We need an adjustable table lamp for people who read, draw or write at a desk at home and want something handsome there. It's an all-metal lamp with a bright open dish round a bare candle bulb, as decorative as it is useful. I see 600 a year, in a few batches. It should cost us no more than about £90 to make, because the shops that want it will sell it at around £250.

Pointing straight down, the light has to reach at least 250 mm out from the middle of the base, with the rim of the dish at least 200 mm above the desk. From there it should tilt up to level without the rest being moved. Height and reach have to be set separately, by hand and without tools. Once set it mustn't sag, and nobody should need more than 1 N m at the fingers to fix it. It shouldn't drop when it's loosened, and the hot bulb must never be able to touch the desk. The base can take up 200 mm of desk at most, and the whole lamp should stay under 5 kg so it can be carried in one hand. It must not tip in any position, even on the 6 degree slope in the EN 60598 safety tests. No cable showing along the lamp, please. It runs on 230 V indoors with a fused BS 1363 plug, and takes ordinary E27 candle bulbs up to 40 W.

We're a small metalware works with lathes, mills, a press, tube benders, welding, sheet cutting, metal spinning and a polishing shop. Platers, painters, foundries, forges, die casters, plastics moulders, spring makers and the usual lighting wholesalers are all within reach.

The designer's answer:

**What the reach costs in weight**

The bulb, its holder and the dish come to about 0.40 kg. With the arms stretched forward, this head sits about 390 mm from the base's axis and gives 0.40 × 9.81 × 0.39 = 1.5 N m. Arms and joints add about 0.6, so the lowest joint must hold 2.1 N m. The same reckoning gives about 1.0 N m at a middle joint and 0.25 at the head. These three moments decide most of what follows.

**Design decisions**

1. **Two arms and three joints.** One arm of about 315 mm would meet the reach, but each angle would then give a single height and a single distance. Two arms, 277 and 187 mm between pivots, set them separately. All three pivots are parallel and level, so the lamp folds in one upright plane.

2. **Locked joints, without springs or counterweight.** Balance springs need linkages and matching to the head, which is a lot to pay for in a £90 lamp with a 0.40 kg head. A counterweight behind the elbow would need about 0.8 kg at the handle (1.0 N m ÷ 9.81 ÷ 0.127 m). That brings the lamp to 4.9 kg, and the base joint still has to be held. So the upper arm runs on as a short tail with a handle, for guiding only.

3. **A heavy, small base.** Without ballast the lamp weighs 1.8 kg, and its centre of gravity would lie 2.1 ÷ (1.8 × 9.81) = 119 mm off the axis. Even a 200 mm base would tip. A 2.3 kg cast iron weight brings the lamp to 4.1 kg and the offset to 2.1 ÷ 40.2 = 52 mm. The felt pad has a radius of 83 mm.

4. **Teeth in the joints.** A wing nut at 0.5 N m gives about 360 N on an M5 thread (nut factor 0.28). Plain faces at 12.4 mm radius and a friction of 0.15 would hold 360 × 0.0124 × 0.15 = 0.67 N m, which is too little. Radial teeth with 45 degree flanks hold 360 × 0.0124 × 1.35 = 6.0 N m. If only half the force reaches them, 3.0 is left. The price is aiming in steps of 6 degrees.

5. **A joint that loosens without coming apart.** The teeth are 0.4 mm high, and half a turn of the nut frees 0.4 mm. A spring washer is meant to keep pressing, so that the arm clicks round under the hand, but the one drawn isn't shown to be strong enough. A collar on the pivot screw stops the halves at 0.6 mm apart, even with the nut off. Flats on the collar key a domed washer, so moving the arm doesn't turn the nut.

6. **Stops inside the joints.** A lug on one half runs in a curved slot in the other. It stands 3.55 mm in the slot, and 2.95 mm with the joint eased. The clicks cover 90 degrees at the base, 66 at the elbow and 108 at the head. The stops keep the joints from being wound round on the flex and the bulb off the desk.

7. **The flex inside.** Arms are 10 x 1.5 mm steel tube with M10x1 ends, which leaves a 7 mm bore for a sheathed flex of 4.4 mm. In each joint a slanted 6.5 mm hole leads to a chamber 7.5 mm wide that curves round the pivot. The teeth are left out where the flex crosses. At the thread root the tube has a section modulus of 39 mm³, so 2.1 N m gives 54 MPa, or about 160 with a notch factor of 3, where S355 steel yields at 355.

8. **One joint half used three times.** The half on the arm's end is the same piece at base, elbow and head. Only its mates differ, in lug length, tooth positions, flex chamber and number of stems. That means 1,800 of one piece instead of 600 each of three, which helps the cost.

9. **The head.** A 200 mm dish of 0.6 mm steel is clamped on the flange of a 1.5 mm steel cup by a standard 40x2.5 shade ring on the lampholder. Cup and dish are metal because of the 40 W bulb.

**How 600 a year shapes the pieces**

- *Base shell, cup and dish:* spun from steel discs, polished and chromed. Press tools would have to be paid off over 600 sets a year. Spinning asks for round shapes, one thickness and rounded corners. The cup is laser-marked after chroming.
- *Weight:* turned from cast iron bar, then milled, drilled and painted. A sand casting saves iron but needs a pattern, and the seats would still need machining.
- *Joint halves:* turned and milled from C360 brass bar. Pockets have round ends, and the teeth are cut with a 90 degree point.
- *Wing nuts:* hot forged in CW617N brass. At 1,800 a year, one small die is worth having.
- *Arms, tail and base nipple:* all from one tube size. The arms and tail have one bend radius each and straight ends for the threads.
- *Neck, handle and pivot screws:* turned from free-cutting steel. Collar and dome washers are turned from brass.
- *Underside:* a laser-cut galvanised cover and a die-cut felt pad.
- *Bought:* lampholder, shade ring, head nipple, bulb, cord, flex, cord switch, fused plug, grommet, clamps, terminal block, earth tag, and the standard nuts, washers and screws.

**Assembly, from the table up**

1. Fit the grommet in the shell. Stack weight, shell and neck, pass the nipple with its joint half down through them, and tighten one nut under the weight, with threadlocker.
2. Screw the joint halves to the arms and the tail with threadlocker. Add collar and handle. Align the pivots in a jig and set the M3 grub screws.
3. Fit nipple, cup, nut and holder cap to the head's joint half.
4. Draw the flex through, leaving slack in each chamber, before closing each joint with its pivot screw, washers and wing nut.
5. Wire the lampholder in the hand and snap it into its cap. Clamp the dish with the shade ring.
6. Wire the base, earth the weight, and fit cover and felt. Test earth and insulation, then fit the bulb.

**Against the brief**

- *Reach, pointing down, 250 mm out and 200 mm up:* met, about 330 mm out with the rim about 247 mm up.
- *Tilt from down to level with the arms still:* met at the reach above, where the head starts from its first click and has 108 degrees for the 90 it needs. With the elbow folded well down, the head meets its stop before it is level.
- *Height and reach separate, no tools:* met, in 6 degree steps within the joints' travel. With the upper arm raised above level, the light can't point straight down.
- *No sag at 1 N m or less:* met by calculation at 0.5 N m, 3.0 to 6.0 N m held against 2.1.
- *No drop when loosened:* missed. Half a turn back, the arm hangs on the spring washer alone, and no sum shows that this carries 2.1 N m. More than a full turn back, it sinks. Each wing nut needs a stop at the clicking position, and a spring that still presses there with a fifth more than the load asks: 302 N at the lowest joint (1.2 × 360 × 2.1 ÷ 3.0), 144 N at the elbow and 36 N at the head. The lower arm will then be stiffer to move, with a hand on the base. Still to be worked out are a stop that comes right on every pivot screw, and springs that fit under the nut and can give 0.4 mm more at these forces, to let the teeth pass.
- *Bulb off the desk:* met, 16 mm at the stops with a 98 mm candle bulb. A longer bulb has less. Many books are thicker than that, so the cup is marked with the longest bulb, 98 mm, and with the least distance to whatever the lamp lights. That distance has still to be found in heat tests with a 40 W bulb.
- *Base within 200 mm:* met, 170 mm, or about 171 with the cord grommet.
- *Under 5 kg:* met, 4.1 kg.
- *No tipping on 6 degrees:* met by calculation. With the centre of gravity about 90 mm up, the slope adds 9 mm, so 61 of 83 mm.
- *No cable along the lamp:* met. The supply cord leaves at the back of the base.
- *230 V, BS 1363, E27:* met by bought parts. Temperatures with a 40 W bulb and the rest of EN 60598 are to be tested.
- *£90:* not costed. Material, bought parts, outside work and our own hours have to be added up before release. The shared joint half, single tube size, spinning and standard lamp fittings serve it.

The flex bends to about 5 mm radius in the joints, which is tight, and its life there is untested. Worn through, it could make an arm live, so it has extra-fine strands and a polyurethane sheath, which stand constant bending better than ordinary strands and PVC. It must still pass the cycling that EN 60598 sets for adjustable lamps. The usual bend for moving flex, 5 × 4.4 = 22 mm, doesn't fit balls of 14 mm radius, and balls twice as large would weigh about eight times as much. As 5 mm is less than a quarter of those 22, another path has to be worked out too, such as a hollow pivot in which the flex twists instead of bending.

Weak spots:
- The elbow has only 66 degrees, because three stems share one plane.
- The post has no key against twisting. I estimate that its clamped seat holds 12 N m, while the lamp slides on the desk at about 1.
- The bulb stands out about 67 mm beyond the dish and can be seen from the side, while the brief wants the dish round it. This stays open: either the dish gets deeper, which takes from the 247 mm under its rim, or the buyer agrees to the look, which I have yet to ask.

I haven't yet drawn the nut's stop and the new springs into the model that follows. They hold up its release, and so do the cost, the flex's path and cycling, the dish's depth, and the least distance to be marked on the cup.

design.py (build123d, millimetres) builds the pieces and their assembly, and ends with product, the parts list, where each made piece names the folder of its shop programs. Its other words: bodies: what moves as one, the first standing still; joins: how the copies of a body hold; joints: a tree, each at 0 in the pose drawn; holds_by: the pair that keeps a setting, or hand, or load; stops: copies that meet at the end of a range; cables: drawn only; order: each copy with the way it comes from, and how far; show: about six seconds of the product at work; yearly: how many are made in a year; spec: the ratings, loads, sizes and flows of such a product.

FILE: design.py
"""Adjustable table lamp: weighted base, two bowed arms, three toothed brass knuckles, dish reflector."""
from math import copysign, cos, degrees, dist, radians, sin, tan

from build123d import *


# Lamp tube and its M10x1 thread
TUBE_D, TUBE_WALL, TUBE_PITCH = 10, 1.5, 1
TUBE_CLEAR = 10.5  # hole that passes a nipple
TUBE_BORE, TUBE_MOUTH = TUBE_D - 2 * TUBE_WALL, 7.8  # mouths countersunk for the flex
TUBE_IN, TUBE_THREAD, TUBE_TAP = 8, 9, 9.5  # engaged, threaded and tapped lengths
LOWER_BOW = (30, 390, -27, 30)  # straight, radius, angle (+ bends backward), straight
UPPER_BOW = (21, 180, 36, 21)
TAIL_BOW = (21, 130, -12, 45)
TAIL_IN = 22  # the tail's length inside collar and handle

# Base
BASE_R, BASE_TOP, SKIRT_Z, SHELL_T = 85, 40, 1.5, 0.8  # the skirt hangs clear of the table
COVER_D, COVER_T, PAD_T, PAD_HOLE = 166, 1.2, 3, 8
NECK_R, NECK_H = 26, 41
WEIGHT_Z = PAD_T + COVER_T
WEIGHT_D, WEIGHT_H = 133, BASE_TOP - SHELL_T - WEIGHT_Z
STEP_D, STEP_Z = 118, 21.5  # the weight steps in under the shell's bead
RECESS_R, RECESS_H = 42, 21  # room for the nut and the wiring
COVER_SPOTS = [(48 * cos(radians(a)), 48 * sin(radians(a))) for a in (30, 150, 270)]
CHANNEL_W, CHANNEL_H = 16, 18
CORD_D, CORE_D, CORD_Z, GROMMET_HOLE = 5.6, 2.1, 10, 9  # supply cord H03VV-F 3G0.75
FLEX_D, LEAD_D = 4.4, 1.5  # flex 3G0.5, 300/500 V, extra-fine strands: 0.3 of FEP on each core, in a 0.6 polyurethane sheath
CLAMP_Y, CLAMP_PITCH, CLAMP_BED, CONNECTOR_X, EARTH_X = 27, 16, 1, -25, 22
SQUEEZE = 0.8  # what a clamp leaves of a sheath's height
POLE_PITCH, POLE_Z, POLE_D, POLE_L = 14, 8, 4.5, 10
LIVE_X, NEUTRAL_X = CONNECTOR_X - POLE_PITCH / 2, CONNECTOR_X + POLE_PITCH / 2
M3_SPOTS = [(CONNECTOR_X, 0), *[(x * CLAMP_PITCH / 2, y * CLAMP_Y) for y in (1, -1) for x in (-y, y)]]
FIXINGS = [(3, 0.5, 0, COVER_SPOTS), (3, 0.5, RECESS_H, M3_SPOTS),
           (4, 0.7, RECESS_H, [(EARTH_X, 0)])]  # thread, pitch, level, places
FIXING_DRILL, FIXING_TAP, M3_CLEAR, LUG_T, TAG_T = 10.5, 8.5, 3.4, 4, 0.8

# Knuckles
BALL_R, BALL_FLAT = 14, 7.5
STEM_R, STEM_L, STEM_BLEND, BEAD_R, BEAD_AT = 14.5 / 2, 27, 4, 8, 21.5
QUIRK_AT, QUIRK_W, QUIRK_D = 23.5, 0.8, 13.7  # a fine groove parts the bead from the stem's end ring
RELIEF_R = BALL_R + 1.5  # each stem clears the other half's ball
TOOTH_PITCH, TOOTH_H, TOOTH_IN, TOOTH_OUT = 6, 0.4, 11.5, 13.3  # radial teeth with 45 degree flanks
TOOTH_FROM, TOOTH_CLEAR = 23, 12  # degrees of smooth lip beside a half's own wireway, and beside the other's
GROOVE_ROOT = [(r, 0, -r * tan(radians(TOOTH_PITCH / 4))) for r in (TOOTH_IN - 0.1, TOOTH_OUT + 0.1)]
FACE_Z = -TOOTH_H / 2  # the smooth lip, on which the other half's idle teeth rest
LIFT = 0.6  # how far the halves can part
STEM_BORES = (12.2, 11)  # the first runs out past the relief and leaves no lip, the tail's stops short of the teeth
RAMP_D, RAMP_L = 6.5, 15  # a slanted hole leads the flex under the other half's lip
RAMP = Pos(STEM_L, 0, 1.1) * Rot(0, -105, 0)
CHAMBER_R, CHAMBER_W, CHAMBER_DEPTH, CHAMBER_ARC, CHAMBER_ROUND, THROAT_AT = 7.75, 7.5, 5.8, 125, 2, 12
STOP_R, STOP_W, STOP_TOP = 6.9, 4.2, 3.75  # stop lug
SLOT_W, SLOT_DEPTH, SLOT_FROM, SLOT_TO = 4.6, 4.25, 60, 174
SLOT_PLAY = degrees((SLOT_W - STOP_W) / 2 / STOP_R)
SLOT_ARC = (SLOT_FROM + SLOT_PLAY, SLOT_TO - SLOT_PLAY)
GRUB_D, GRUB_PITCH, GRUB_L = 3, 0.5, 3  # M3, locks and earths each tube in its stem
DOME_D, DOME_T, SPRING_T = 16.5, 3.5, 0.5
HUB_D, HUB_L, WING_T = 10, 11.5, 3.2
HUB_AT = BALL_FLAT + DOME_T + SPRING_T
HUB_DRILL, HUB_TAP, HUB_IN = 9, 7.8, 5.5  # drilled, tapped and engaged lengths
PIVOT_D, PIVOT_PITCH, PIVOT_CLEAR, PIVOT_BORE, PIVOT_PLAY = 5, 0.8, 5.3, 6, 0.05  # M5 at both ends of a plain shank
ROOT_DRILL, ROOT_TAP, ROOT_IN, UNDERCUT_D, UNDERCUT_L = 11, 9.6, 8, 3.8, 1.5  # its end in the screw half
KEY_D, KEY_T, KEY_L, KEY_W, KEY_PLAY = 9, 1.3, 10.5, 7, 0.1  # its collar, whose flats key the dome washer
PIVOT_MOUTH = 7  # the pivot's bore is countersunk to clear the turned radius under the collar
TAKE_UP = 0.4  # room over the collar, so that the washer still clamps worn teeth
KEY_AT, KEY_DEPTH, PIVOT_TIP = BALL_FLAT + LIFT, LIFT + KEY_T + TAKE_UP, HUB_AT + HUB_IN
TIP_THREAD = PIVOT_TIP - KEY_AT - KEY_T - 1.5 * PIVOT_PITCH

# Angle between the two stems of each knuckle: as posed, and at its two stops.
# The base's keep the bulb off the table; the elbow's three stems allow no more.
BASE_OPEN, ELBOW_OPEN, HEAD_OPEN = 137.5, 117, 100.5
BASE_STOPS, ELBOW_STOPS, HEAD_STOPS = (107, 198), (56.5, 123.5), (70, 179)

# Handle
COLLAR_L, HANDLE_D, HANDLE_L = 12, 16, 50
HANDLE_DRILL, HANDLE_TAP = 15, 12

# Head
CUP_R, CUP_H, CUP_FLANGE, CUP_T = 22, 31.5, 29, 1.5
DISH_R, DISH_H, DISH_T, DISH_HOLE, RIM_R = 100, 39.5, 0.6, 43.5, 1.5
WELL_R, WELL_H = 33.5, 4
HOLDER_D, HOLDER_L = 38, 57
ENTRY_L, TERMINAL_Z, ANCHOR_Y = 6, 20, -10
BARREL_D, BARREL_PITCH, BARREL_Z, BARREL_L = 40, 2.5, 16.5, 10  # shade ring thread to IEC 60399
SHADE_RING_D, SHADE_RING_T = 60, 1.5
SPIGOT_D, SPIGOT_L = 43, 8.5  # the shade ring's collar centres the reflector
E27_D, E27_PITCH, E27_L = 27, 3.629, 24  # E27 cap to IEC 60061, at its nominal diameter

# Nipples and their nuts
BASE_NIPPLE, HEAD_NIPPLE, NUT_THREAD = 75, 22, 16
BASE_NUT, HEAD_NUT, LOCK_T = 8.4, 5, 0.9

ON_FLOOR = (Align.CENTER, Align.CENTER, Align.MIN)
HANGING = (Align.CENTER, Align.CENTER, Align.MAX)


def drill_point(d):
    return d / 2 / tan(radians(59))


def drilled(d, depth, thread_d=0, thread_depth=0):
    """The room of a blind hole along +z, with its drill point and its thread."""
    with BuildPart() as hole:
        Cylinder(d / 2, depth, align=ON_FLOOR)
        with Locations((0, 0, depth)):
            Cone(d / 2, 0, drill_point(d), align=ON_FLOOR)
        if thread_d:
            Cylinder(thread_d / 2, thread_depth, align=ON_FLOOR)
    return hole.part


def ring(outer, inner, height):
    with BuildPart() as part:
        Cylinder(outer / 2, height, align=ON_FLOOR)
        Hole(inner / 2)
    return part.part


def spun(line, thickness, side):
    """Sheet that lies on a mandrel's line."""
    with BuildPart() as part:
        with BuildSketch(Plane.XZ):
            with BuildLine():
                add(line)
                offset(amount=thickness, side=side)
            make_face()
        revolve()
    return part.part


def shell_line():
    top = BASE_TOP - SHELL_T
    with BuildLine() as line:  # sunk top, bead, ledge, ogee, ledge, skirt
        FilletPolyline((TUBE_CLEAR / 2, top), (54, top), (55.2, top + 1.8), (60.3, top + 1.2), (61.8, 35.8), (63.8, 35.3), (66.5, 26.5),
                       (79.3, 23), (80.8, 16.6), (83, 16.2), (BASE_R - SHELL_T, SKIRT_Z), radius=[1.6, 1.6, 4, 1.6, 1.2, 8, 6, 1.6, 1.2])
    return line.wire()


def make_base_shell():
    with BuildPart() as shell:
        add(spun(shell_line(), SHELL_T, Side.LEFT))
        with BuildSketch(Plane.XZ), Locations((0, CORD_Z)):  # cord entry
            Circle(GROMMET_HOLE / 2)
        extrude(amount=-BASE_R, mode=Mode.SUBTRACT)
    return shell.part


def make_weight():
    with BuildPart() as weight:
        Cylinder(WEIGHT_D / 2, STEP_Z, align=ON_FLOOR)
        Cylinder(STEP_D / 2, WEIGHT_H, align=ON_FLOOR)
        rims = weight.edges().filter_by(GeomType.CIRCLE)
        chamfer(rims.group_by(SortBy.RADIUS)[-1] + rims.group_by(Axis.Z)[-1], 1)
        Cylinder(RECESS_R, RECESS_H, align=ON_FLOOR, mode=Mode.SUBTRACT)
        Box(CHANNEL_W, WEIGHT_D, CHANNEL_H, align=(Align.CENTER, Align.MIN, Align.MIN), mode=Mode.SUBTRACT)
        Hole(TUBE_CLEAR / 2)
        for d, pitch, level, spots in FIXINGS:
            hole = drilled(d - pitch, FIXING_DRILL, d, FIXING_TAP)
            with Locations((0, 0, level)), Locations(*spots):
                add(hole, mode=Mode.SUBTRACT)
    return weight.part


def make_wiring_cover():  # closes the whole underside and backs the felt
    with BuildPart() as cover:
        Cylinder(COVER_D / 2, COVER_T, align=ON_FLOOR)
        with Locations(*COVER_SPOTS):
            Hole(M3_CLEAR / 2)
    return cover.part


def make_felt_pad():
    with BuildPart() as pad:
        Cylinder(COVER_D / 2, PAD_T, align=ON_FLOOR)
        with Locations(*COVER_SPOTS):
            Hole(PAD_HOLE / 2)
    return pad.part


def make_neck():
    with BuildPart() as neck:
        with BuildSketch(Plane.XZ):
            with BuildLine():
                bell = FilletPolyline((0, NECK_H), (14, NECK_H), (17, 29), (20, 11), (NECK_R, 2), (NECK_R, 0), radius=[7, 60, 35, 3])
                Polyline(bell @ 1, (0, 0), bell @ 0)
            make_face()
        revolve()
        Hole(TUBE_CLEAR / 2)
    return neck.part


def ball_blank(outlets=1):
    """The turned ball, with one beaded stem along +x, or a plain one each way."""
    with BuildPart() as blank:
        with BuildSketch() as outline:
            with Locations((STEM_L, 0)):
                Rectangle(STEM_L * outlets, STEM_R, align=(Align.MAX, Align.MIN))
            fillet(outline.vertices().group_by(Axis.Y)[-1], 0.5)
            Circle(BALL_R)
            fillet([v for v in outline.vertices() if abs(v.X) < BALL_R and abs(v.Y - STEM_R) < 0.01], STEM_BLEND)
            if outlets == 1:
                with Locations((BEAD_AT, BEAD_R - 2.5)):
                    Circle(2.5)
            split(bisect_by=Plane.ZX)
        revolve(axis=Axis.X)
    return blank.part


def arc_slot(radius, width, start, end):
    with BuildSketch() as slot:
        with BuildLine(mode=Mode.PRIVATE):
            arc = CenterArc((0, 0), radius, start, end - start)
        SlotArc(arc, width)
    return slot.sketch


def chamber_outline(arc):
    """The flex's room, from the stem's throat round the pivot, with no corner."""
    with BuildSketch() as outline:
        add(arc_slot(CHAMBER_R, CHAMBER_W, -arc, 0))
        with Locations((THROAT_AT, 0)):
            Circle(RAMP_D / 2)
        fillet([v for v in outline.vertices() if v.X > CHAMBER_R and abs(v.Y) > 1], CHAMBER_ROUND)
    return outline.sketch


def chamber(arc):
    with BuildPart() as room:
        extrude(chamber_outline(arc), CHAMBER_DEPTH, both=True)
        fillet(room.edges().group_by(Axis.Z)[0], CHAMBER_ROUND)
    return room.part


def groove_rows(stops=(ELBOW_STOPS[0], BASE_STOPS[1]), opening=TOOTH_PITCH / 2):
    """The grooves' angles on each side of the stem. No tooth passes over the flex; the screw half suits all three knuckles."""
    angles = [a + (TOOTH_PITCH / 2 - opening) % TOOTH_PITCH for a in range(-180, 360, TOOTH_PITCH)]
    spans = (TOOTH_CLEAR - stops[0], -TOOTH_FROM), (TOOTH_FROM, 360 - TOOTH_CLEAR - stops[1])
    return [[a for a in angles if start <= a <= end] for start, end in spans]


def v_groove():
    depth = TOOTH_H / 2 - GROOVE_ROOT[1][2]
    with BuildPart() as groove:
        with BuildSketch(Plane(GROOVE_ROOT[0], (0, 1, 0), GROOVE_ROOT[0])):
            Polygon((0, 0), (depth, depth), (-depth, depth), align=None)
        extrude(amount=dist(*GROOVE_ROOT))
    return groove.part


def grub_seats(outlets):
    """Where the grub screws meet the tubes, all on the side away from the wing nuts; z points outward."""
    side = Rot(180 if outlets == 1 else 0, 0, 0)
    return [side * Pos(x, 0, TUBE_D / 2) for x in (BEAD_AT, -BEAD_AT)[:outlets]]


def knuckle_half(outlets, rows, chamber_arc):
    """Half a ball under z = 0, with whole stems, a toothed lip and the wireway."""
    bores = [drilled(TUBE_D - TUBE_PITCH, depth, TUBE_D, TUBE_TAP) for depth in STEM_BORES[:outlets]]
    ramp, groove = drilled(RAMP_D, RAMP_L), v_groove()
    with BuildPart() as half:
        add(ball_blank(outlets))
        if outlets == 1:
            add(Plane.YZ.offset(QUIRK_AT) * ring(2 * BEAD_R, QUIRK_D, QUIRK_W), mode=Mode.SUBTRACT)
        with Locations((0, 0, FACE_Z)):
            Cylinder(RELIEF_R, 2 * BALL_R, align=ON_FLOOR, mode=Mode.SUBTRACT)
        for row in rows:
            with BuildSketch(Plane.XZ.rotated((0, 0, row[0]))), Locations((TOOTH_IN, FACE_Z)):
                Rectangle(TOOTH_OUT - TOOTH_IN, TOOTH_H, align=Align.MIN)
            revolve(revolution_arc=row[-1] - row[0])
            with PolarLocations(0, len(row), row[0], len(row) * TOOTH_PITCH):
                add(groove, mode=Mode.SUBTRACT)
        for side, bore in zip((1, -1), bores):
            with Locations((side * STEM_L, 0)):
                add(bore, rotation=(0, -90 * side, 0), mode=Mode.SUBTRACT)
        add(RAMP * ramp, mode=Mode.SUBTRACT)
        add(chamber(chamber_arc), mode=Mode.SUBTRACT)
    return half.part


def make_screw_half():
    root = drilled(PIVOT_D - PIVOT_PITCH, ROOT_DRILL, PIVOT_D, ROOT_TAP)
    with BuildPart() as half:
        add(knuckle_half(1, groove_rows(), CHAMBER_ARC))
        extrude(arc_slot(STOP_R, SLOT_W, *SLOT_ARC), SLOT_DEPTH, dir=(0, 0, -1), mode=Mode.SUBTRACT)
        add(root, rotation=(180, 0, 0), mode=Mode.SUBTRACT)
        with Locations(*grub_seats(1)):
            Cylinder(GRUB_D / 2, BEAD_R, mode=Mode.SUBTRACT)
    return half.part


def lug_arc(stops):
    """Where a lug starts and ends, so that it meets the ends of the screw half's slot at these openings."""
    return 360 - SLOT_TO - stops[0], 360 - SLOT_FROM - stops[1]


def lug_half(outlets, stops, opening):
    with BuildPart() as half:
        add(knuckle_half(outlets, groove_rows(stops, opening), stops[1]))
        with Locations((0, 0, -BALL_FLAT)):
            Cylinder(BALL_R, BALL_R, align=HANGING, mode=Mode.SUBTRACT)
            Cone(PIVOT_MOUTH / 2, 0, PIVOT_MOUTH / 2, align=ON_FLOOR, mode=Mode.SUBTRACT)
        Hole(PIVOT_BORE / 2)
        with BuildSketch(Plane.XY.offset(STOP_TOP)):
            add(arc_slot(STOP_R, STOP_W, *lug_arc(stops)))
        extrude(amount=STOP_TOP - FACE_Z, dir=(0, 0, -1))
    return half.part


def make_base_half():
    return lug_half(1, BASE_STOPS, BASE_OPEN)


def make_elbow_half():
    with BuildPart() as half:
        add(lug_half(2, ELBOW_STOPS, ELBOW_OPEN))
        with Locations(*grub_seats(2)):
            Cylinder(GRUB_D / 2, BEAD_R, mode=Mode.SUBTRACT)
    return half.part


def make_head_half():
    return lug_half(1, HEAD_STOPS, HEAD_OPEN)


def pivot_blank():
    with BuildPart() as blank:
        with Locations((0, 0, -ROOT_IN)):
            Cylinder(PIVOT_D / 2, ROOT_IN + PIVOT_TIP, align=ON_FLOOR)
        chamfer(blank.edges().filter_by(GeomType.CIRCLE), 0.5)
        with Locations((0, 0, KEY_AT)):
            Cylinder((PIVOT_BORE - PIVOT_PLAY) / 2, KEY_AT - FACE_Z, align=HANGING)
            Cylinder(KEY_D / 2, KEY_T, align=ON_FLOOR)
    return blank.part


def make_pivot_screw():  # its collar keeps the knuckle together when the wing nut is off
    with BuildPart() as screw:
        add(pivot_blank())
        add(Pos(0, 0, FACE_Z - UNDERCUT_L) * ring(PIVOT_BORE, UNDERCUT_D, UNDERCUT_L), mode=Mode.SUBTRACT)
        Box(2 * KEY_D, KEY_W - KEY_PLAY, 3 * PIVOT_TIP, mode=Mode.INTERSECT)
    return screw.part


def key_pocket():
    with BuildSketch() as pocket:
        RectangleRounded(KEY_L, KEY_W, 2.2)
    return pocket.sketch


def make_dome_washer():
    with BuildPart() as washer:
        Cylinder(DOME_D / 2, DOME_T, align=ON_FLOOR)
        fillet(washer.edges().sort_by(Axis.Z)[-1], 2)
        Hole(PIVOT_CLEAR / 2)
        extrude(key_pocket(), KEY_DEPTH, mode=Mode.SUBTRACT)  # turns with the pivot, so the arm can't undo the wing nut
    return washer.part


def wing_forging():
    with BuildPart() as forging:
        with BuildSketch(Plane.XZ), Locations((9.5, 5.5)):
            Ellipse(7.5, 4.2, rotation=10)
        extrude(amount=WING_T / 2, both=True)
        fillet(forging.edges().filter_by(GeomType.ELLIPSE), 1.2)
        mirror(about=Plane.YZ)
        with BuildSketch(Plane.YZ) as hub:
            Rectangle(HUB_D / 2, HUB_L, align=Align.MIN)
            fillet(hub.vertices().sort_by_distance((0, 0))[-1], 4)
        revolve()
    return forging.part


def make_wing_nut():
    with BuildPart() as nut:
        add(wing_forging())
        add(drilled(PIVOT_D - PIVOT_PITCH, HUB_DRILL, PIVOT_D, HUB_TAP), mode=Mode.SUBTRACT)
    return nut.part


def on_bow(bow, share):
    """The frame at a share of a tube's bend; z runs along the tube."""
    lead, radius, angle, _ = bow
    side = copysign(radius, angle)
    return Pos(0, side, lead) * Rot(-angle * share, 0, 0) * Pos(0, -side, 0)


def bow_end(bow):
    return on_bow(bow, 1) * Pos(0, 0, bow[-1])


def bowed_tube(bow):
    with BuildPart() as tube:
        with BuildLine():
            arc = ThreePointArc(*[on_bow(bow, share).position for share in (0, 0.5, 1)])
            Line((0, 0, 0), arc @ 0)
            Line(arc @ 1, bow_end(bow).position)
        with BuildSketch():
            Circle(TUBE_D / 2)
            Circle(TUBE_BORE / 2, mode=Mode.SUBTRACT)
        sweep()
        with Locations(Location(), bow_end(bow) * Rot(180, 0, 0)):
            Cone(TUBE_MOUTH / 2, 0, TUBE_MOUTH / 2, align=ON_FLOOR, mode=Mode.SUBTRACT)
    return tube.part


def make_nipple(length):
    with BuildPart() as nipple:
        add(ring(TUBE_D, TUBE_BORE, length))
        chamfer(nipple.edges().filter_by(GeomType.CIRCLE).group_by(SortBy.RADIUS)[0], (TUBE_MOUTH - TUBE_BORE) / 2)
    return nipple.part


def make_base_nipple():
    return make_nipple(BASE_NIPPLE)


def make_lower_arm():
    return bowed_tube(LOWER_BOW)


def make_upper_arm():
    return bowed_tube(UPPER_BOW)


def make_tail():
    return bowed_tube(TAIL_BOW)


def make_collar():
    with BuildPart() as collar:
        with BuildSketch(Plane.XZ):
            with BuildLine():  # two beads with a waist between them
                large = ThreePointArc((7.2, 0), (HANDLE_D / 2, 2.3), (6.8, 5.5))
                small = ThreePointArc((6.6, 8), (7.2, 10), (6.2, COLLAR_L))
                Line(large @ 1, small @ 0)
                Polyline(small @ 1, (0, COLLAR_L), (0, 0), large @ 0)
            make_face()
        revolve()
        Hole(TUBE_D / 2)
    return collar.part


def make_handle():
    with BuildPart() as handle:
        Cylinder(HANDLE_D / 2, HANDLE_L, align=ON_FLOOR)
        fillet(handle.edges().sort_by(Axis.Z)[-1], 4)
        chamfer(handle.edges().sort_by(Axis.Z)[0], 0.5)
        add(drilled(TUBE_D - TUBE_PITCH, HANDLE_DRILL, TUBE_D, HANDLE_TAP), mode=Mode.SUBTRACT)
    return handle.part


def cup_line():
    with BuildLine() as line:
        FilletPolyline((TUBE_CLEAR / 2, CUP_T), (CUP_R, CUP_T), (CUP_R, CUP_H), (CUP_FLANGE, CUP_H), radius=[6, 3])
    return line.wire()


def make_holder_cup():
    return spun(cup_line(), CUP_T, Side.RIGHT)


def dish_line():
    with BuildLine() as line:  # well, cone, and a bead rolled backward
        bead = CenterArc((DISH_R - RIM_R, DISH_H - RIM_R), RIM_R, 119, -209)
        FilletPolyline((DISH_HOLE / 2, 0), (WELL_R - 1.5, 0), (WELL_R, WELL_H), bead @ 0, radius=2)
    return line.wire()


def make_reflector():
    return spun(dish_line(), DISH_T, Side.RIGHT)


# Bought parts

def make_screw(d, length, head_d, head_h, socket):
    with BuildPart() as screw:
        Cylinder(head_d / 2, head_h, align=ON_FLOOR)
        fillet(screw.edges().sort_by(Axis.Z)[-1], 0.7 * head_h)
        Cylinder(d / 2, length, align=HANGING)
        with BuildSketch(Plane.XY.offset(head_h)):
            RegularPolygon(socket / 2, 6, major_radius=False)
        extrude(amount=-0.6 * head_h, mode=Mode.SUBTRACT)
    return screw.part


def make_nut(height):
    with BuildPart() as nut:
        with BuildSketch():
            RegularPolygon(8, 6, major_radius=False)
        extrude(amount=height)
        Hole(TUBE_D / 2)
    return nut.part

def make_grub_screw():
    with BuildPart() as screw:
        Cylinder(GRUB_D / 2, GRUB_L, align=HANGING)
        chamfer(screw.edges().sort_by(Axis.Z)[0], 0.35)
        with BuildSketch():
            RegularPolygon(0.75, 6, major_radius=False)
        extrude(amount=-1.2, mode=Mode.SUBTRACT)
    return screw.part


def make_holder_cap():
    r = HOLDER_D / 2
    with BuildPart() as cap:
        with BuildSketch(Plane.XZ):  # M10x1 entry and wiring room
            Polygon((TUBE_D / 2, 0), (11, 0), (r, 8), (r, TERMINAL_Z), (r - 2, TERMINAL_Z), (r - 2, 9),
                    (14, ENTRY_L), (TUBE_D / 2, ENTRY_L), align=None)
        revolve()
    return cap.part

def make_lampholder():
    with BuildPart() as holder:
        with Locations((0, 0, TERMINAL_Z)):
            Cylinder(HOLDER_D / 2, HOLDER_L - TERMINAL_Z, align=ON_FLOOR)
        add(Pos(0, 0, BARREL_Z) * ring(BARREL_D, HOLDER_D, BARREL_L))
        fillet(holder.edges().sort_by(Axis.Z)[-1], 1.5)
        with Locations((0, 0, HOLDER_L)):
            Hole(E27_D / 2, E27_L)
        with Locations((0, ANCHOR_Y, TERMINAL_Z)):  # cord grip beside the terminals
            Box(5, 9, FLEX_D + 1, align=HANGING)
            Box(5, FLEX_D + 1, SQUEEZE * FLEX_D, align=HANGING, mode=Mode.SUBTRACT)
    return holder.part


def make_shade_ring():
    with BuildPart() as shade_ring:
        Cylinder(SHADE_RING_D / 2, SHADE_RING_T, align=ON_FLOOR)
        fillet(shade_ring.edges().sort_by(Axis.Z)[-1], 1)
        Cylinder(SPIGOT_D / 2, SPIGOT_L, align=HANGING)
        Hole(BARREL_D / 2)
    return shade_ring.part


def make_bulb_base():
    with BuildPart() as base:
        for z, r in (20, 5), (36, 5), (46, 10), (58, 1):  # the prism over the LEDs
            with BuildSketch(Plane.XY.offset(z)):
                for angle in 0, 30, 60:
                    RegularPolygon(r, 4, rotation=angle)
        loft(ruled=True)
        Cylinder(E27_D / 2, E27_L, align=HANGING)
        Cone(14.5, 17, 20, align=ON_FLOOR)
    return base.part


def make_bulb_glass():
    with BuildPart() as glass:
        with BuildSketch(Plane.XZ):
            with BuildLine():
                outer = Spline((17, 20), (17.5, 30), (14, 52), (6, 70), (0, 74), tangents=[(0.1, 1), (-1, 0)])
                inner = Spline((16, 20), (16.5, 30), (13, 52), (5.2, 69.4), (0, 73), tangents=[(0.1, 1), (-1, 0)])
                Line(outer @ 0, inner @ 0)
                Line(outer @ 1, inner @ 1)
            make_face()
        revolve()
    return glass.part


def make_grommet():
    with BuildPart() as grommet:
        Cylinder(GROMMET_HOLE / 2, 2)
        with Locations((0, 0, 1.3), (0, 0, -1.3)):
            Cylinder(5.5, 1.5)
        Hole(CORD_D / 2)
    return grommet.part


def make_clamp(d):
    with BuildPart() as clamp:
        Box(CLAMP_PITCH + 7, 8, LUG_T, align=ON_FLOOR)
        Box(9.5, 8, d + 2, align=ON_FLOOR)
        with Locations((0, 0, CLAMP_BED)):  # bed and saddle are drawn as one
            Box(d + 1, 8, SQUEEZE * d, align=ON_FLOOR, mode=Mode.SUBTRACT)
        with GridLocations(CLAMP_PITCH, 0, 2, 1):
            Hole(M3_CLEAR / 2)
    return clamp.part


def make_connector():
    with BuildPart() as block:
        Box(22, 18, 13, align=ON_FLOOR)
        with Locations((0, 0, 13)):
            CounterBoreHole(M3_CLEAR / 2, 3, 13 - LUG_T)
        with Locations((0, 0, POLE_Z)), GridLocations(POLE_PITCH, 0, 2, 1):
            Cylinder(POLE_D / 2, 18, rotation=(90, 0, 0), mode=Mode.SUBTRACT)
    return block.part


def make_earth_tag():
    with BuildPart() as tag:
        Cylinder(4.5, TAG_T, align=ON_FLOOR)
        Box(4, 16, TAG_T, align=ON_FLOOR)
        with GridLocations(0, 20, 1, 2):
            Box(5, 6, 3, align=ON_FLOOR)
        Hole(2.15)
    return tag.part


def make_cord_switch():
    with BuildPart() as case:
        Box(58, 24, 16, align=ON_FLOOR)
        fillet(case.edges(), 4)
        with Locations((0, 0, 9)):
            Box(18, 10.4, 7, align=ON_FLOOR, mode=Mode.SUBTRACT)
    return case.part


def make_switch_rocker():
    with BuildPart() as rocker:
        with BuildSketch(Plane.XZ):
            Polygon((0, -4), (8, -1), (8, 5.5), (0, 4), (-8, 3.5), (-8, -1), align=None)
        extrude(amount=5, both=True)
    return rocker.part


def make_plug():
    with BuildPart() as plug:  # BS 1363, lying on its back
        with BuildSketch() as outline:
            Trapezoid(52, 46, 76)
            fillet(outline.vertices(), 8)
        extrude(amount=20)
        with Locations((-11.1, -11.1, 20), (11.1, -11.1, 20)):
            Box(6.35, 4, 17.7, align=ON_FLOOR)
        with Locations((0, 11.1, 20)):
            Box(4, 8, 22.7, align=ON_FLOOR)
    return plug.part


# Frames at the pivots, with z along a stem and x along the pivot
TO_TUBE, BACK = Pos(0, 0, STEM_L - TUBE_IN), Rot(180, 0, 0)
FOOT = Pos(0, 0, BASE_TOP + NECK_H + STEM_L) * BACK
LOWER = FOOT * Rot(BASE_OPEN, 0, 0)
ELBOW = LOWER * TO_TUBE * bow_end(LOWER_BOW) * TO_TUBE * BACK
UPPER = ELBOW * Rot(-ELBOW_OPEN, 0, 0)
WRIST = UPPER * TO_TUBE * bow_end(UPPER_BOW) * TO_TUBE * BACK
HEAD = WRIST * Rot(-HEAD_OPEN, 0, 0)
SCREW_SIDE, NUT_SIDE = (Plane((0, 0, 0), (0, 0, 1), (x, 0, 0)).location for x in (1, -1))
PIVOTS = [frame * SCREW_SIDE for frame in (LOWER, ELBOW, WRIST)]
GRUBS = [*[pivot * grub_seats(1)[0] for pivot in PIVOTS], *[UPPER * NUT_SIDE * seat for seat in grub_seats(2)]]
WING_TURNS = (75, 15, 77)
GRIP = UPPER * BACK * TO_TUBE * bow_end(TAIL_BOW) * Pos(0, 0, COLLAR_L - TAIL_IN)
CUP = HEAD * Pos(0, 0, STEM_L)
DISH = CUP * Pos(0, 0, CUP_H + DISH_T)
HOLDER = CUP * Pos(0, 0, CUP_T + LOCK_T + HEAD_NUT)
BULB = HOLDER * Pos(0, 0, HOLDER_L)
SEAT, FLIP = Pos(0, 0, WEIGHT_Z + RECESS_H), Rot(0, 180, 0)
COVER = Pos(0, 0, PAD_T)
SWITCH = Rot(0, 0, 40) * Pos(0, 99, 0)
ROCKER = SWITCH * Pos(0, 0, 13)
PLUG = SWITCH * Pos(0, 38, 0) * Rot(0, 0, -90)  # the 1.8 m cord is drawn short

if __name__ == "__main__":
    screw_half, wing_nut = make_screw_half(), make_wing_nut()
    pivot_screw, dome_washer, grub_screw = make_pivot_screw(), make_dome_washer(), make_grub_screw()
    fixing_screw, cover_screw = (make_screw(3, length, 5.7, 1.65, 2) for length in (10, 6))
    spring_washer, lock_washer = ring(10, 5.3, SPRING_T), ring(18, 10.5, LOCK_T)  # waves and teeth are drawn flat
    assembly = Compound(children=[
        Location() * make_base_shell(),  # Base shell-1
        Pos(0, 0, WEIGHT_Z) * make_weight(),  # Weight-1
        Location() * make_felt_pad(),  # Felt pad-1
        Pos(0, 0, BASE_TOP) * make_neck(),  # Neck-1
        FOOT * NUT_SIDE * make_base_half(),  # Base half-1
        HEAD * NUT_SIDE * make_head_half(),  # Head half-1
        UPPER * NUT_SIDE * make_elbow_half(),  # Elbow half-1
        *[pivot * screw_half for pivot in PIVOTS],  # Screw half
        *[pivot * pivot_screw for pivot in PIVOTS],  # Pivot screw
        *[seat * Pos(0, 0, GRUB_L) * grub_screw for seat in GRUBS],  # Grub screw
        *[pivot * Pos(0, 0, BALL_FLAT) * dome_washer for pivot in PIVOTS],  # Dome washer
        *[pivot * Pos(0, 0, BALL_FLAT + DOME_T) * spring_washer for pivot in PIVOTS],  # Spring washer
        *[pivot * Pos(0, 0, HUB_AT) * Rot(0, 0, turn) * wing_nut for pivot, turn in zip(PIVOTS, WING_TURNS)],  # Wing nut
        LOWER * TO_TUBE * make_lower_arm(),  # Lower arm-1
        UPPER * TO_TUBE * make_upper_arm(),  # Upper arm-1
        UPPER * BACK * TO_TUBE * make_tail(),  # Tail-1
        GRIP * BACK * make_collar(),  # Collar-1
        GRIP * make_handle(),  # Handle-1
        CUP * make_holder_cup(),  # Holder cup-1
        DISH * make_reflector(),  # Reflector-1
        DISH * make_shade_ring(),  # Shade ring-1
        FOOT * TO_TUBE * make_base_nipple(),  # Base nipple-1
        HEAD * TO_TUBE * make_nipple(HEAD_NIPPLE),  # Head nipple-1
        *[face * lock_washer for face in (SEAT * FLIP, CUP * Pos(0, 0, CUP_T))],  # Lock washer
        SEAT * FLIP * Pos(0, 0, LOCK_T) * make_nut(BASE_NUT),  # Base nut-1
        CUP * Pos(0, 0, CUP_T + LOCK_T) * make_nut(HEAD_NUT),  # Head nut-1
        HOLDER * make_holder_cap(),  # Holder cap-1
        HOLDER * make_lampholder(),  # Lampholder-1
        BULB * make_bulb_base(),  # Bulb base-1
        BULB * make_bulb_glass(),  # Bulb glass-1
        Pos(0, BASE_R - 1.1, CORD_Z) * Rot(-85, 0, 0) * make_grommet(),  # Grommet-1
        SEAT * Pos(0, CLAMP_Y) * FLIP * make_clamp(CORD_D),  # Cord clamp-1
        SEAT * Pos(0, -CLAMP_Y) * FLIP * make_clamp(FLEX_D),  # Sleeve clamp-1
        SEAT * Pos(CONNECTOR_X, 0) * FLIP * make_connector(),  # Connector-1
        *[SEAT * Pos(x, POLE_L / 2, -POLE_Z) * Rot(90, 0, 0) * ring(POLE_D, 2, POLE_L) for x in (LIVE_X, NEUTRAL_X)],  # Terminal
        *[SEAT * Pos(x, y, -LUG_T) * FLIP * fixing_screw for x, y in M3_SPOTS],  # Fixing screw
        SEAT * Pos(EARTH_X, 0) * FLIP * make_earth_tag(),  # Earth tag-1
        SEAT * Pos(EARTH_X, 0, -TAG_T) * FLIP * ring(8, 4.3, SPRING_T),  # Earth washer-1
        SEAT * Pos(EARTH_X, 0, -TAG_T - SPRING_T) * FLIP * make_screw(4, 8, 7.6, 2.2, 2.5),  # Earth screw-1
        COVER * make_wiring_cover(),  # Wiring cover-1
        *[COVER * Pos(x, y) * FLIP * cover_screw for x, y in COVER_SPOTS],  # Cover screw
        SWITCH * make_cord_switch(),  # Cord switch-1
        ROCKER * make_switch_rocker(),  # Switch rocker-1
        PLUG * make_plug(),  # Plug-1
    ])


def way(frame, direction=(0, 0, 1)):
    return list((frame * Pos(direction)).position - frame.position)


def via(body, frame, point, direction):
    return [body, list((frame * Pos(point)).position), way(frame, direction)]


def through_knuckle(screw_body, frame, nut_body, opening, stops):
    """The way in by the screw half's stem, across the chamber and out by the other stem."""
    out, turn = frame * Rot(-opening, 0, 0), 0.4 * stops[0]
    return [via(screw_body, frame * TO_TUBE, (-1, 0, 0), DOWN),
            via(screw_body, frame, (-2.8, 0.5, THROAT_AT), DOWN),
            via(screw_body, frame * Rot(-turn, 0, 0), (-1.5, 0, CHAMBER_R), (0.3, 1, -0.3)),
            via(nut_body, out * Rot(turn, 0, 0), (1.5, 0, CHAMBER_R), (0.3, 1, 0.3)),
            via(nut_body, out, (2.8, -0.5, THROAT_AT), UP),
            via(nut_body, out * TO_TUBE, (1, 0, 0), UP)]


def flex():
    """From its clamp in the base to the lampholder's grip the sheath is unbroken: double insulation all through the arms"""
    base = through_knuckle("lower arm", LOWER, "base", BASE_OPEN, BASE_STOPS)
    shares = (0, 0.25, 0.5, 0.75, 1)
    return [*[via("base", SEAT, (0, y - CLAMP_Y, -CLAMP_BED - SQUEEZE * FLEX_D / 2), REAR) for y in (-7, 4)],
            *[via("base", SEAT, *point) for point in BASE_SLACK],
            via("base", FOOT, (0, 0, STEM_L - TUBE_IN + BASE_NIPPLE), DOWN),
            *[[body, point, [-v for v in direction]] for body, point, direction in reversed(base)],
            *[via("lower arm", LOWER * TO_TUBE * on_bow(LOWER_BOW, s), (0, 0, 0), UP) for s in shares],
            *through_knuckle("lower arm", ELBOW, "upper arm", ELBOW_OPEN, ELBOW_STOPS),
            *[via("upper arm", UPPER * TO_TUBE * on_bow(UPPER_BOW, s), (0, 0, 0), UP) for s in shares],
            *through_knuckle("upper arm", WRIST, "head", HEAD_OPEN, HEAD_STOPS),
            *[via("head", HOLDER, *point) for point in HEAD_SLACK],
            *[via("head", HOLDER, (x, ANCHOR_Y, TERMINAL_Z - FLEX_D / 2), RIGHT) for x in (-3, 5)]]


def conductor(colour, x, reach, drop, contact):
    """One core: from plug to switch, on to its terminal in the base, and up the flex to the lampholder."""
    inward = [*BASE_CORD, via("base", SEAT, (x / 2, 16, -POLE_Z), (copysign(1, x), 0, 0)), via("base", SEAT, (x, reach, -drop), FRONT)]
    upward = [via("base", SEAT, (x, -reach, -drop), FRONT), via("base", SEAT, (x / 3, -CLAMP_Y - 10, -5), (-copysign(1, x), 0, 0)),
              *flex(), via("head", HOLDER, (*contact, TERMINAL_Z), UP)]
    return [{"d": d, "finish": f"{colour} plastic", "through": run}  # cores share their sheath's centre line
            for d, run in ((CORE_D, PLUG_CORD), (CORE_D, inward), (LEAD_D, upward))]


def thread(male, start, end, d=TUBE_D, pitch=TUBE_PITCH):
    return {"male": male, "d": d, "pitch": pitch, "from": list(start), "to": list(end)}


def pivot_thread(male, start, end):
    return thread(male, (0, 0, start), (0, 0, end), PIVOT_D, PIVOT_PITCH)


def grub_threads(outlets, radius):
    return [thread(False, (seat * Pos(0, 0, radius - TUBE_D / 2)).position, seat.position, GRUB_D, GRUB_PITCH) for seat in grub_seats(outlets)]


def made(folder, material, finish, *threads):
    return {"folder": folder, "material": material, "finish": finish, "threads": list(threads)}


def made_tube(folder, bow, last=TUBE_THREAD):
    end = bow_end(bow)
    return made(folder, TUBE_STEEL, "chrome", thread(True, (0, 0, 0), (0, 0, TUBE_THREAD)),
                thread(True, end.position, (end * Pos(0, 0, -last)).position))


def put(copies, direction, travel=30):
    return {"put": copies.split(", "), "from": direction, "travel": travel}


def close_knuckle(n):
    return [put(f"{name}-{n}", RIGHT) for name in ("Pivot screw", "Dome washer", "Spring washer", "Wing nut")]


def knuckle_joints(name, n, on, moves, screw_body, lug, span):
    """The wing nut clamps the teeth; eased, it lets the halves part against the spring washer and click from tooth to tooth."""
    at, washer = list(PIVOTS[n - 1].position), f"{name} washer"
    inner, outer = {"on": on, "moves": washer}, {"on": washer, "moves": moves}
    slide, hinge, apart = (inner, outer, RIGHT) if screw_body == on else (outer, inner, LEFT)
    lift = {"name": f"{name} lift", "type": "slide", **slide, "at": at, "axis": apart, "range": [0, LIFT], "after": {f"{name} nut": EASED}}
    turn = {"name": name, "type": "hinge", **hinge, "at": at, "axis": RIGHT, "range": span,
            "after": {f"{name} nut": EASED, f"{name} lift": LIFT}, "holds_by": [lug, f"Screw half-{n}"]}
    return [*([lift, turn] if screw_body == on else [turn, lift]),
            {"name": f"{name} nut", "type": "screw", "on": screw_body, "moves": f"{name} nut", "at": at, "axis": RIGHT,
             "pitch": PIVOT_PITCH, "range": [0, 360 * HUB_IN / PIVOT_PITCH], "comes_out": True}]


def knuckle_stops(name, n, lug, span):
    return [*[{"joint": name, "at": end, "between": [lug, f"Screw half-{n}"]} for end in span],
            {"joint": f"{name} lift", "at": LIFT, "between": [lug, f"Pivot screw-{n}"]}]


def all_three(joint, value):
    return {f"{name} {joint}": value for name in KNUCKLES}


KNUCKLES, EASED = ("lean", "elbow", "tilt"), 360 * LIFT / PIVOT_PITCH
RIGHT, LEFT, REAR, FRONT, UP, DOWN = [1, 0, 0], [-1, 0, 0], [0, 1, 0], [0, -1, 0], [0, 0, 1], [0, 0, -1]
BASE_SLACK = [((16, -4, -17), REAR), ((8, 14, -17), LEFT), ((0, 7, -18), FRONT)]  # a loop that feeds the base knuckle
HEAD_SLACK = [((0, 0, ENTRY_L), UP), ((0, 6, 12), REAR), ((-7, 11, 12), LEFT), ((-13, 0, 15), FRONT)]  # and one for the head's
PLUG_CORD = [via("base", PLUG, (0, -23, 8), FRONT), via("base", SWITCH, (-46, 19, 4), FRONT), via("base", SWITCH, (-29, 0, 8), RIGHT)]
BASE_CORD = [via("base", SWITCH, (29, 0, 8), RIGHT), ["base", [-16, 106, 6], RIGHT],
             *[["base", [0, y, CORD_Z], FRONT] for y in (BASE_R + 3, WEIGHT_D / 2)],
             *[via("base", SEAT, (0, CLAMP_Y + y, -CLAMP_BED - SQUEEZE * CORD_D / 2), FRONT) for y in (4, -5)]]
STEM_THREADS = [thread(False, (x * STEM_L, 0, 0), (x * (STEM_L - TUBE_TAP), 0, 0)) for x in (1, -1)]
BASE_RANGE = [stop - BASE_OPEN for stop in BASE_STOPS]
ELBOW_RANGE = [ELBOW_OPEN - stop for stop in reversed(ELBOW_STOPS)]
HEAD_RANGE = [HEAD_OPEN - stop for stop in reversed(HEAD_STOPS)]
TUBE_STEEL = "structural steel S355"
LOCKED_THREADS = [("Base nipple-1", "Base half-1"), ("Lower arm-1", "Screw half-1"), ("Lower arm-1", "Screw half-2"),
                  ("Upper arm-1", "Elbow half-1"), ("Tail-1", "Elbow half-1"), ("Upper arm-1", "Screw half-3"),
                  ("Head nipple-1", "Head half-1"), ("Base nut-1", "Base nipple-1"), ("Holder cap-1", "Head nipple-1"),
                  *[(f"Pivot screw-{n}", f"Screw half-{n}") for n in (1, 2, 3)]]
LED_BULB, CORD_SWITCH = "LED candle bulb C35 E27 230 V 5 W 470 lm", "inline cord rocker switch 250 V 4 A"
LAMPHOLDER = "lampholder E27 250 V 4 A with cord grip, keyed snap-on cap and earthed metal entry M10x1"
CONNECTOR = "covered terminal block, 2 poles, 250 V 6 A"

product = {
    "name": "Adjustable table lamp",
    "yearly": 600,
    "pieces": {
        "Base shell": made("base_shell", "steel DC01", "chrome"),
        "Weight": made("weight", "cast iron", "black paint"),
        "Wiring cover": made("wiring_cover", "galvanised steel DX51D", "zinc steel"),
        "Base nipple": made("base_nipple", TUBE_STEEL, "zinc steel", thread(True, (0, 0, 0), (0, 0, TUBE_THREAD)),
                            thread(True, (0, 0, BASE_NIPPLE), (0, 0, BASE_NIPPLE - NUT_THREAD))),
        "Felt pad": made("felt_pad", "felt", "black felt"),
        "Neck": made("neck", "free-cutting steel 11SMnPb30", "chrome"),
        "Base half": made("base_half", "brass C360", "brass", STEM_THREADS[0]),
        "Head half": made("head_half", "brass C360", "brass", STEM_THREADS[0]),
        "Screw half": made("screw_half", "brass C360", "brass", STEM_THREADS[0], *grub_threads(1, BEAD_R), pivot_thread(False, FACE_Z, -ROOT_TAP)),
        "Elbow half": made("elbow_half", "brass C360", "brass", *STEM_THREADS, *grub_threads(2, STEM_R)),
        "Pivot screw": made("pivot_screw", "free-cutting steel 11SMnPb30", "zinc steel", pivot_thread(True, -ROOT_IN, FACE_Z - UNDERCUT_L),
                            pivot_thread(True, PIVOT_TIP, PIVOT_TIP - TIP_THREAD)),
        "Dome washer": made("dome_washer", "brass C360", "brass"),
        "Wing nut": made("wing_nut", "brass CW617N", "brass", pivot_thread(False, 0, HUB_TAP)),
        "Lower arm": made_tube("lower_arm", LOWER_BOW),
        "Upper arm": made_tube("upper_arm", UPPER_BOW),
        "Tail": made_tube("tail", TAIL_BOW, TAIL_IN + TUBE_PITCH),
        "Collar": made("collar", "brass C360", "brass", thread(False, (0, 0, 0), (0, 0, COLLAR_L))),  # the handle's lock nut
        "Handle": made("handle", "free-cutting steel 11SMnPb30", "chrome", thread(False, (0, 0, 0), (0, 0, HANDLE_TAP))),
        "Holder cup": made("holder_cup", "steel DC01", "chrome"),  # then laser-marked: longest bulb 98 mm, and the least distance, still to be found
        "Reflector": made("reflector", "steel DC01", "chrome"),
        "Grub screw": {"bought": "ISO4026 M3x3", "finish": "zinc steel"},
        "Spring washer": {"bought": "DIN137 M5", "finish": "blackened steel"},
        "Head nipple": {"bought": f"hollow lamp nipple M10x1 x {HEAD_NIPPLE}", "material": "mild steel S235", "finish": "zinc steel",
                        "threads": [thread(True, (0, 0, 0), (0, 0, HEAD_NIPPLE))]},
        "Lock washer": {"bought": "serrated lock washer 10.5 x 18 to DIN 6798", "material": "spring steel", "finish": "zinc steel"},
        "Base nut": {"bought": "ISO4032 M10x1"},
        "Head nut": {"bought": "ISO4035 M10x1"},
        "Holder cap": {"bought": LAMPHOLDER, "material": "PBT-GF30 V0", "finish": "black plastic", "grams": 10,
                       "threads": [thread(False, (0, 0, 0), (0, 0, ENTRY_L))]},
        "Lampholder": {"bought": LAMPHOLDER, "material": "PBT-GF30 V0", "finish": "black plastic", "grams": 25,
                       "threads": [thread(True, (0, 0, BARREL_Z + BARREL_L), (0, 0, BARREL_Z), BARREL_D, BARREL_PITCH),
                                   thread(False, (0, 0, HOLDER_L - E27_L), (0, 0, HOLDER_L), E27_D, E27_PITCH)]},
        "Shade ring": {"bought": "metal shade ring 40x2.5, 60 across", "material": "zinc", "finish": "steel",
                       "threads": [thread(False, (0, 0, -SPIGOT_L), (0, 0, SHADE_RING_T), BARREL_D, BARREL_PITCH)]},
        "Bulb base": {"bought": LED_BULB, "material": "PBT-GF30", "finish": "#e6d8cc plastic", "grams": 18,
                      "threads": [thread(True, (0, 0, 0), (0, 0, -E27_L), E27_D, E27_PITCH)]},
        "Bulb glass": {"bought": LED_BULB, "material": "glass", "finish": "clear", "grams": 9},
        "Grommet": {"bought": "cord grommet for a 9 mm hole", "material": "rubber", "finish": "black rubber"},
        "Cord clamp": {"bought": "saddle cord clamp with insulating bed, for 6 mm cord", "material": "PA6", "finish": "white plastic"},
        "Sleeve clamp": {"bought": "saddle cable clamp with insulating bed, for 4.5 mm cable", "material": "PA6", "finish": "white plastic"},
        "Connector": {"bought": CONNECTOR, "material": "PA6 V0", "finish": "white plastic"},
        "Terminal": {"bought": CONNECTOR, "material": "brass C360", "finish": "brass"},
        "Fixing screw": {"bought": "ISO7380 M3x10"},
        "Cover screw": {"bought": "ISO7380 M3x6"},
        "Earth tag": {"bought": "double-ended earth terminal tag M4", "material": "brass C260", "finish": "brass"},

        "Earth washer": {"bought": "serrated lock washer 4.3 x 8 to DIN 6798", "material": "spring steel", "finish": "zinc steel"},
        "Earth screw": {"bought": "ISO7380 M4x8", "finish": "zinc steel"},
        "Cord switch": {"bought": CORD_SWITCH, "material": "PC V0", "finish": "white plastic", "grams": 16},
        "Switch rocker": {"bought": CORD_SWITCH, "material": "PC V0", "finish": "white plastic", "grams": 1},
        "Plug": {"bought": "mains plug BS 1363 with 3 A fuse", "material": "PC V0", "finish": "white plastic", "grams": 45},
    },

    "bodies": {
        "base": ["Base shell-1"],
        "lower arm": ["Lower arm-1", *[f"{name}-{n}" for n in (1, 2) for name in ("Screw half", "Pivot screw", "Grub screw")]],
        "upper arm": ["Upper arm-1", "Elbow half-1", "Tail-1", "Collar-1", "Handle-1",
                      "Screw half-3", "Pivot screw-3", "Grub screw-3", "Grub screw-4", "Grub screw-5"],
        "head": ["Head half-1", "Head nipple-1", "Holder cup-1", "Reflector-1", "Shade ring-1", "Lock washer-2",
                 "Head nut-1", "Holder cap-1", "Lampholder-1", "Bulb base-1", "Bulb glass-1"],
        **{f"{name} washer": [f"Dome washer-{n}", f"Spring washer-{n}"] for n, name in enumerate(KNUCKLES, 1)},
        **{f"{name} nut": [f"Wing nut-{n}"] for n, name in enumerate(KNUCKLES, 1)},
        "rocker": ["Switch rocker-1"],
    },
    "joins": [*[[*pair, "glue"] for pair in LOCKED_THREADS],  # screwed, with high-strength threadlocker
              ["Felt pad-1", "Wiring cover-1", "glue"], ["Bulb glass-1", "Bulb base-1", "glue"]],
    "joints": [*knuckle_joints("lean", 1, "base", "lower arm", "lower arm", "Base half-1", BASE_RANGE),
               *knuckle_joints("elbow", 2, "lower arm", "upper arm", "lower arm", "Elbow half-1", ELBOW_RANGE),
               *knuckle_joints("tilt", 3, "upper arm", "head", "upper arm", "Head half-1", HEAD_RANGE),
               {"name": "switch", "type": "hinge", "on": "base", "moves": "rocker", "at": list(ROCKER.position),
                "axis": way(ROCKER, (0, 1, 0)), "range": [0, 10], "holds_by": ["Cord switch-1", "Switch rocker-1"]}],
    "stops": [*knuckle_stops("lean", 1, "Base half-1", BASE_RANGE), *knuckle_stops("elbow", 2, "Elbow half-1", ELBOW_RANGE),
              *knuckle_stops("tilt", 3, "Head half-1", HEAD_RANGE)],
    "cables": [
        *[{"d": CORD_D, "finish": "white plastic", "through": run} for run in (PLUG_CORD, BASE_CORD)],
        {"d": FLEX_D, "finish": "black plastic", "through": flex()},
        *conductor("brown", LIVE_X, POLE_L / 2, POLE_Z, (0, 0)),
        *conductor("blue", NEUTRAL_X, POLE_L / 2, POLE_Z, (12, 0)),
        *conductor("green", EARTH_X, 13, 1.5, (7, 10)),  # the earth core is green and yellow
    ],
    "order": [  # threaded pieces are screwed in, and the flex is drawn through before each knuckle is closed
        {"put": ["Base shell-1"]}, put("Grommet-1", [0, 1, 0]), put("Weight-1", DOWN, 50), put("Neck-1", UP),
        {"group": "post", "steps": [{"put": ["Base half-1"]}, put("Base nipple-1", DOWN)]},
        put("@post", UP, 80), put("Lock washer-1", DOWN), put("Base nut-1", DOWN),
        {"group": "lower", "steps": [  # each arm lies in a jig, its pivots square to the bow, while the grub screws are set
            {"put": ["Lower arm-1"]}, put("Screw half-1", way(LOWER * BACK)), put("Screw half-2", way(ELBOW * BACK)),
            put("Grub screw-1, Grub screw-2", LEFT)]},
        put("@lower", LEFT), *close_knuckle(1),
        {"group": "upper", "steps": [
            {"put": ["Elbow half-1"]}, put("Upper arm-1", way(UPPER)), put("Tail-1", way(UPPER * BACK)),
            put("Collar-1", way(GRIP)), put("Handle-1", way(GRIP)), put("Screw half-3", way(WRIST * BACK)),
            put("Grub screw-3, Grub screw-4, Grub screw-5", LEFT)]},
        put("@upper", RIGHT), *close_knuckle(2),
        {"group": "head", "steps": [
            {"put": ["Head half-1"]},
            *[put(copy, way(HEAD), 80) for copy in ("Head nipple-1", "Holder cup-1", "Lock washer-2", "Head nut-1", "Holder cap-1")]]},
        put("@head", RIGHT), *close_knuckle(3),
        put("Lampholder-1", way(HEAD), 80),  # wired in the hand, then snapped straight into its cap
        put("Reflector-1", way(HEAD), 80), put("Shade ring-1", way(HEAD), 80),
        put("Cord switch-1, Switch rocker-1", UP), put("Plug-1", UP), put("Cord clamp-1, Sleeve clamp-1, Connector-1, Terminal-1, Terminal-2, Earth tag-1", DOWN),
        put(", ".join(f"Fixing screw-{n + 1}" for n in range(len(M3_SPOTS))), DOWN), put("Earth washer-1", DOWN), put("Earth screw-1", DOWN),
        put("Wiring cover-1", DOWN), put("Cover screw-1, Cover screw-2, Cover screw-3", DOWN),
        put("Felt pad-1", DOWN), put("Bulb base-1, Bulb glass-1", way(HEAD), 50),
    ],
    "show": [{"move": {"switch": 10}, "seconds": 0.3}, {"light": True, "seconds": 0.5},
             {"move": all_three("nut", EASED), "seconds": 0.6}, {"move": all_three("lift", LIFT), "seconds": 0.2},
             {"move": {"lean": 42, "tilt": -18}, "seconds": 1.5}, {"move": {"elbow": 36, "tilt": -48}, "seconds": 1.2},
             {"move": {"tilt": -12}, "seconds": 1},
             {"move": all_three("lift", 0), "seconds": 0.2}, {"move": all_three("nut", 0), "seconds": 0.6}],
    "spec": {"volts": 230, "watts": 40, "ip": 20, "size": [None, None, 612], "grams": 4100},  # rated for bulbs to 40 W
}
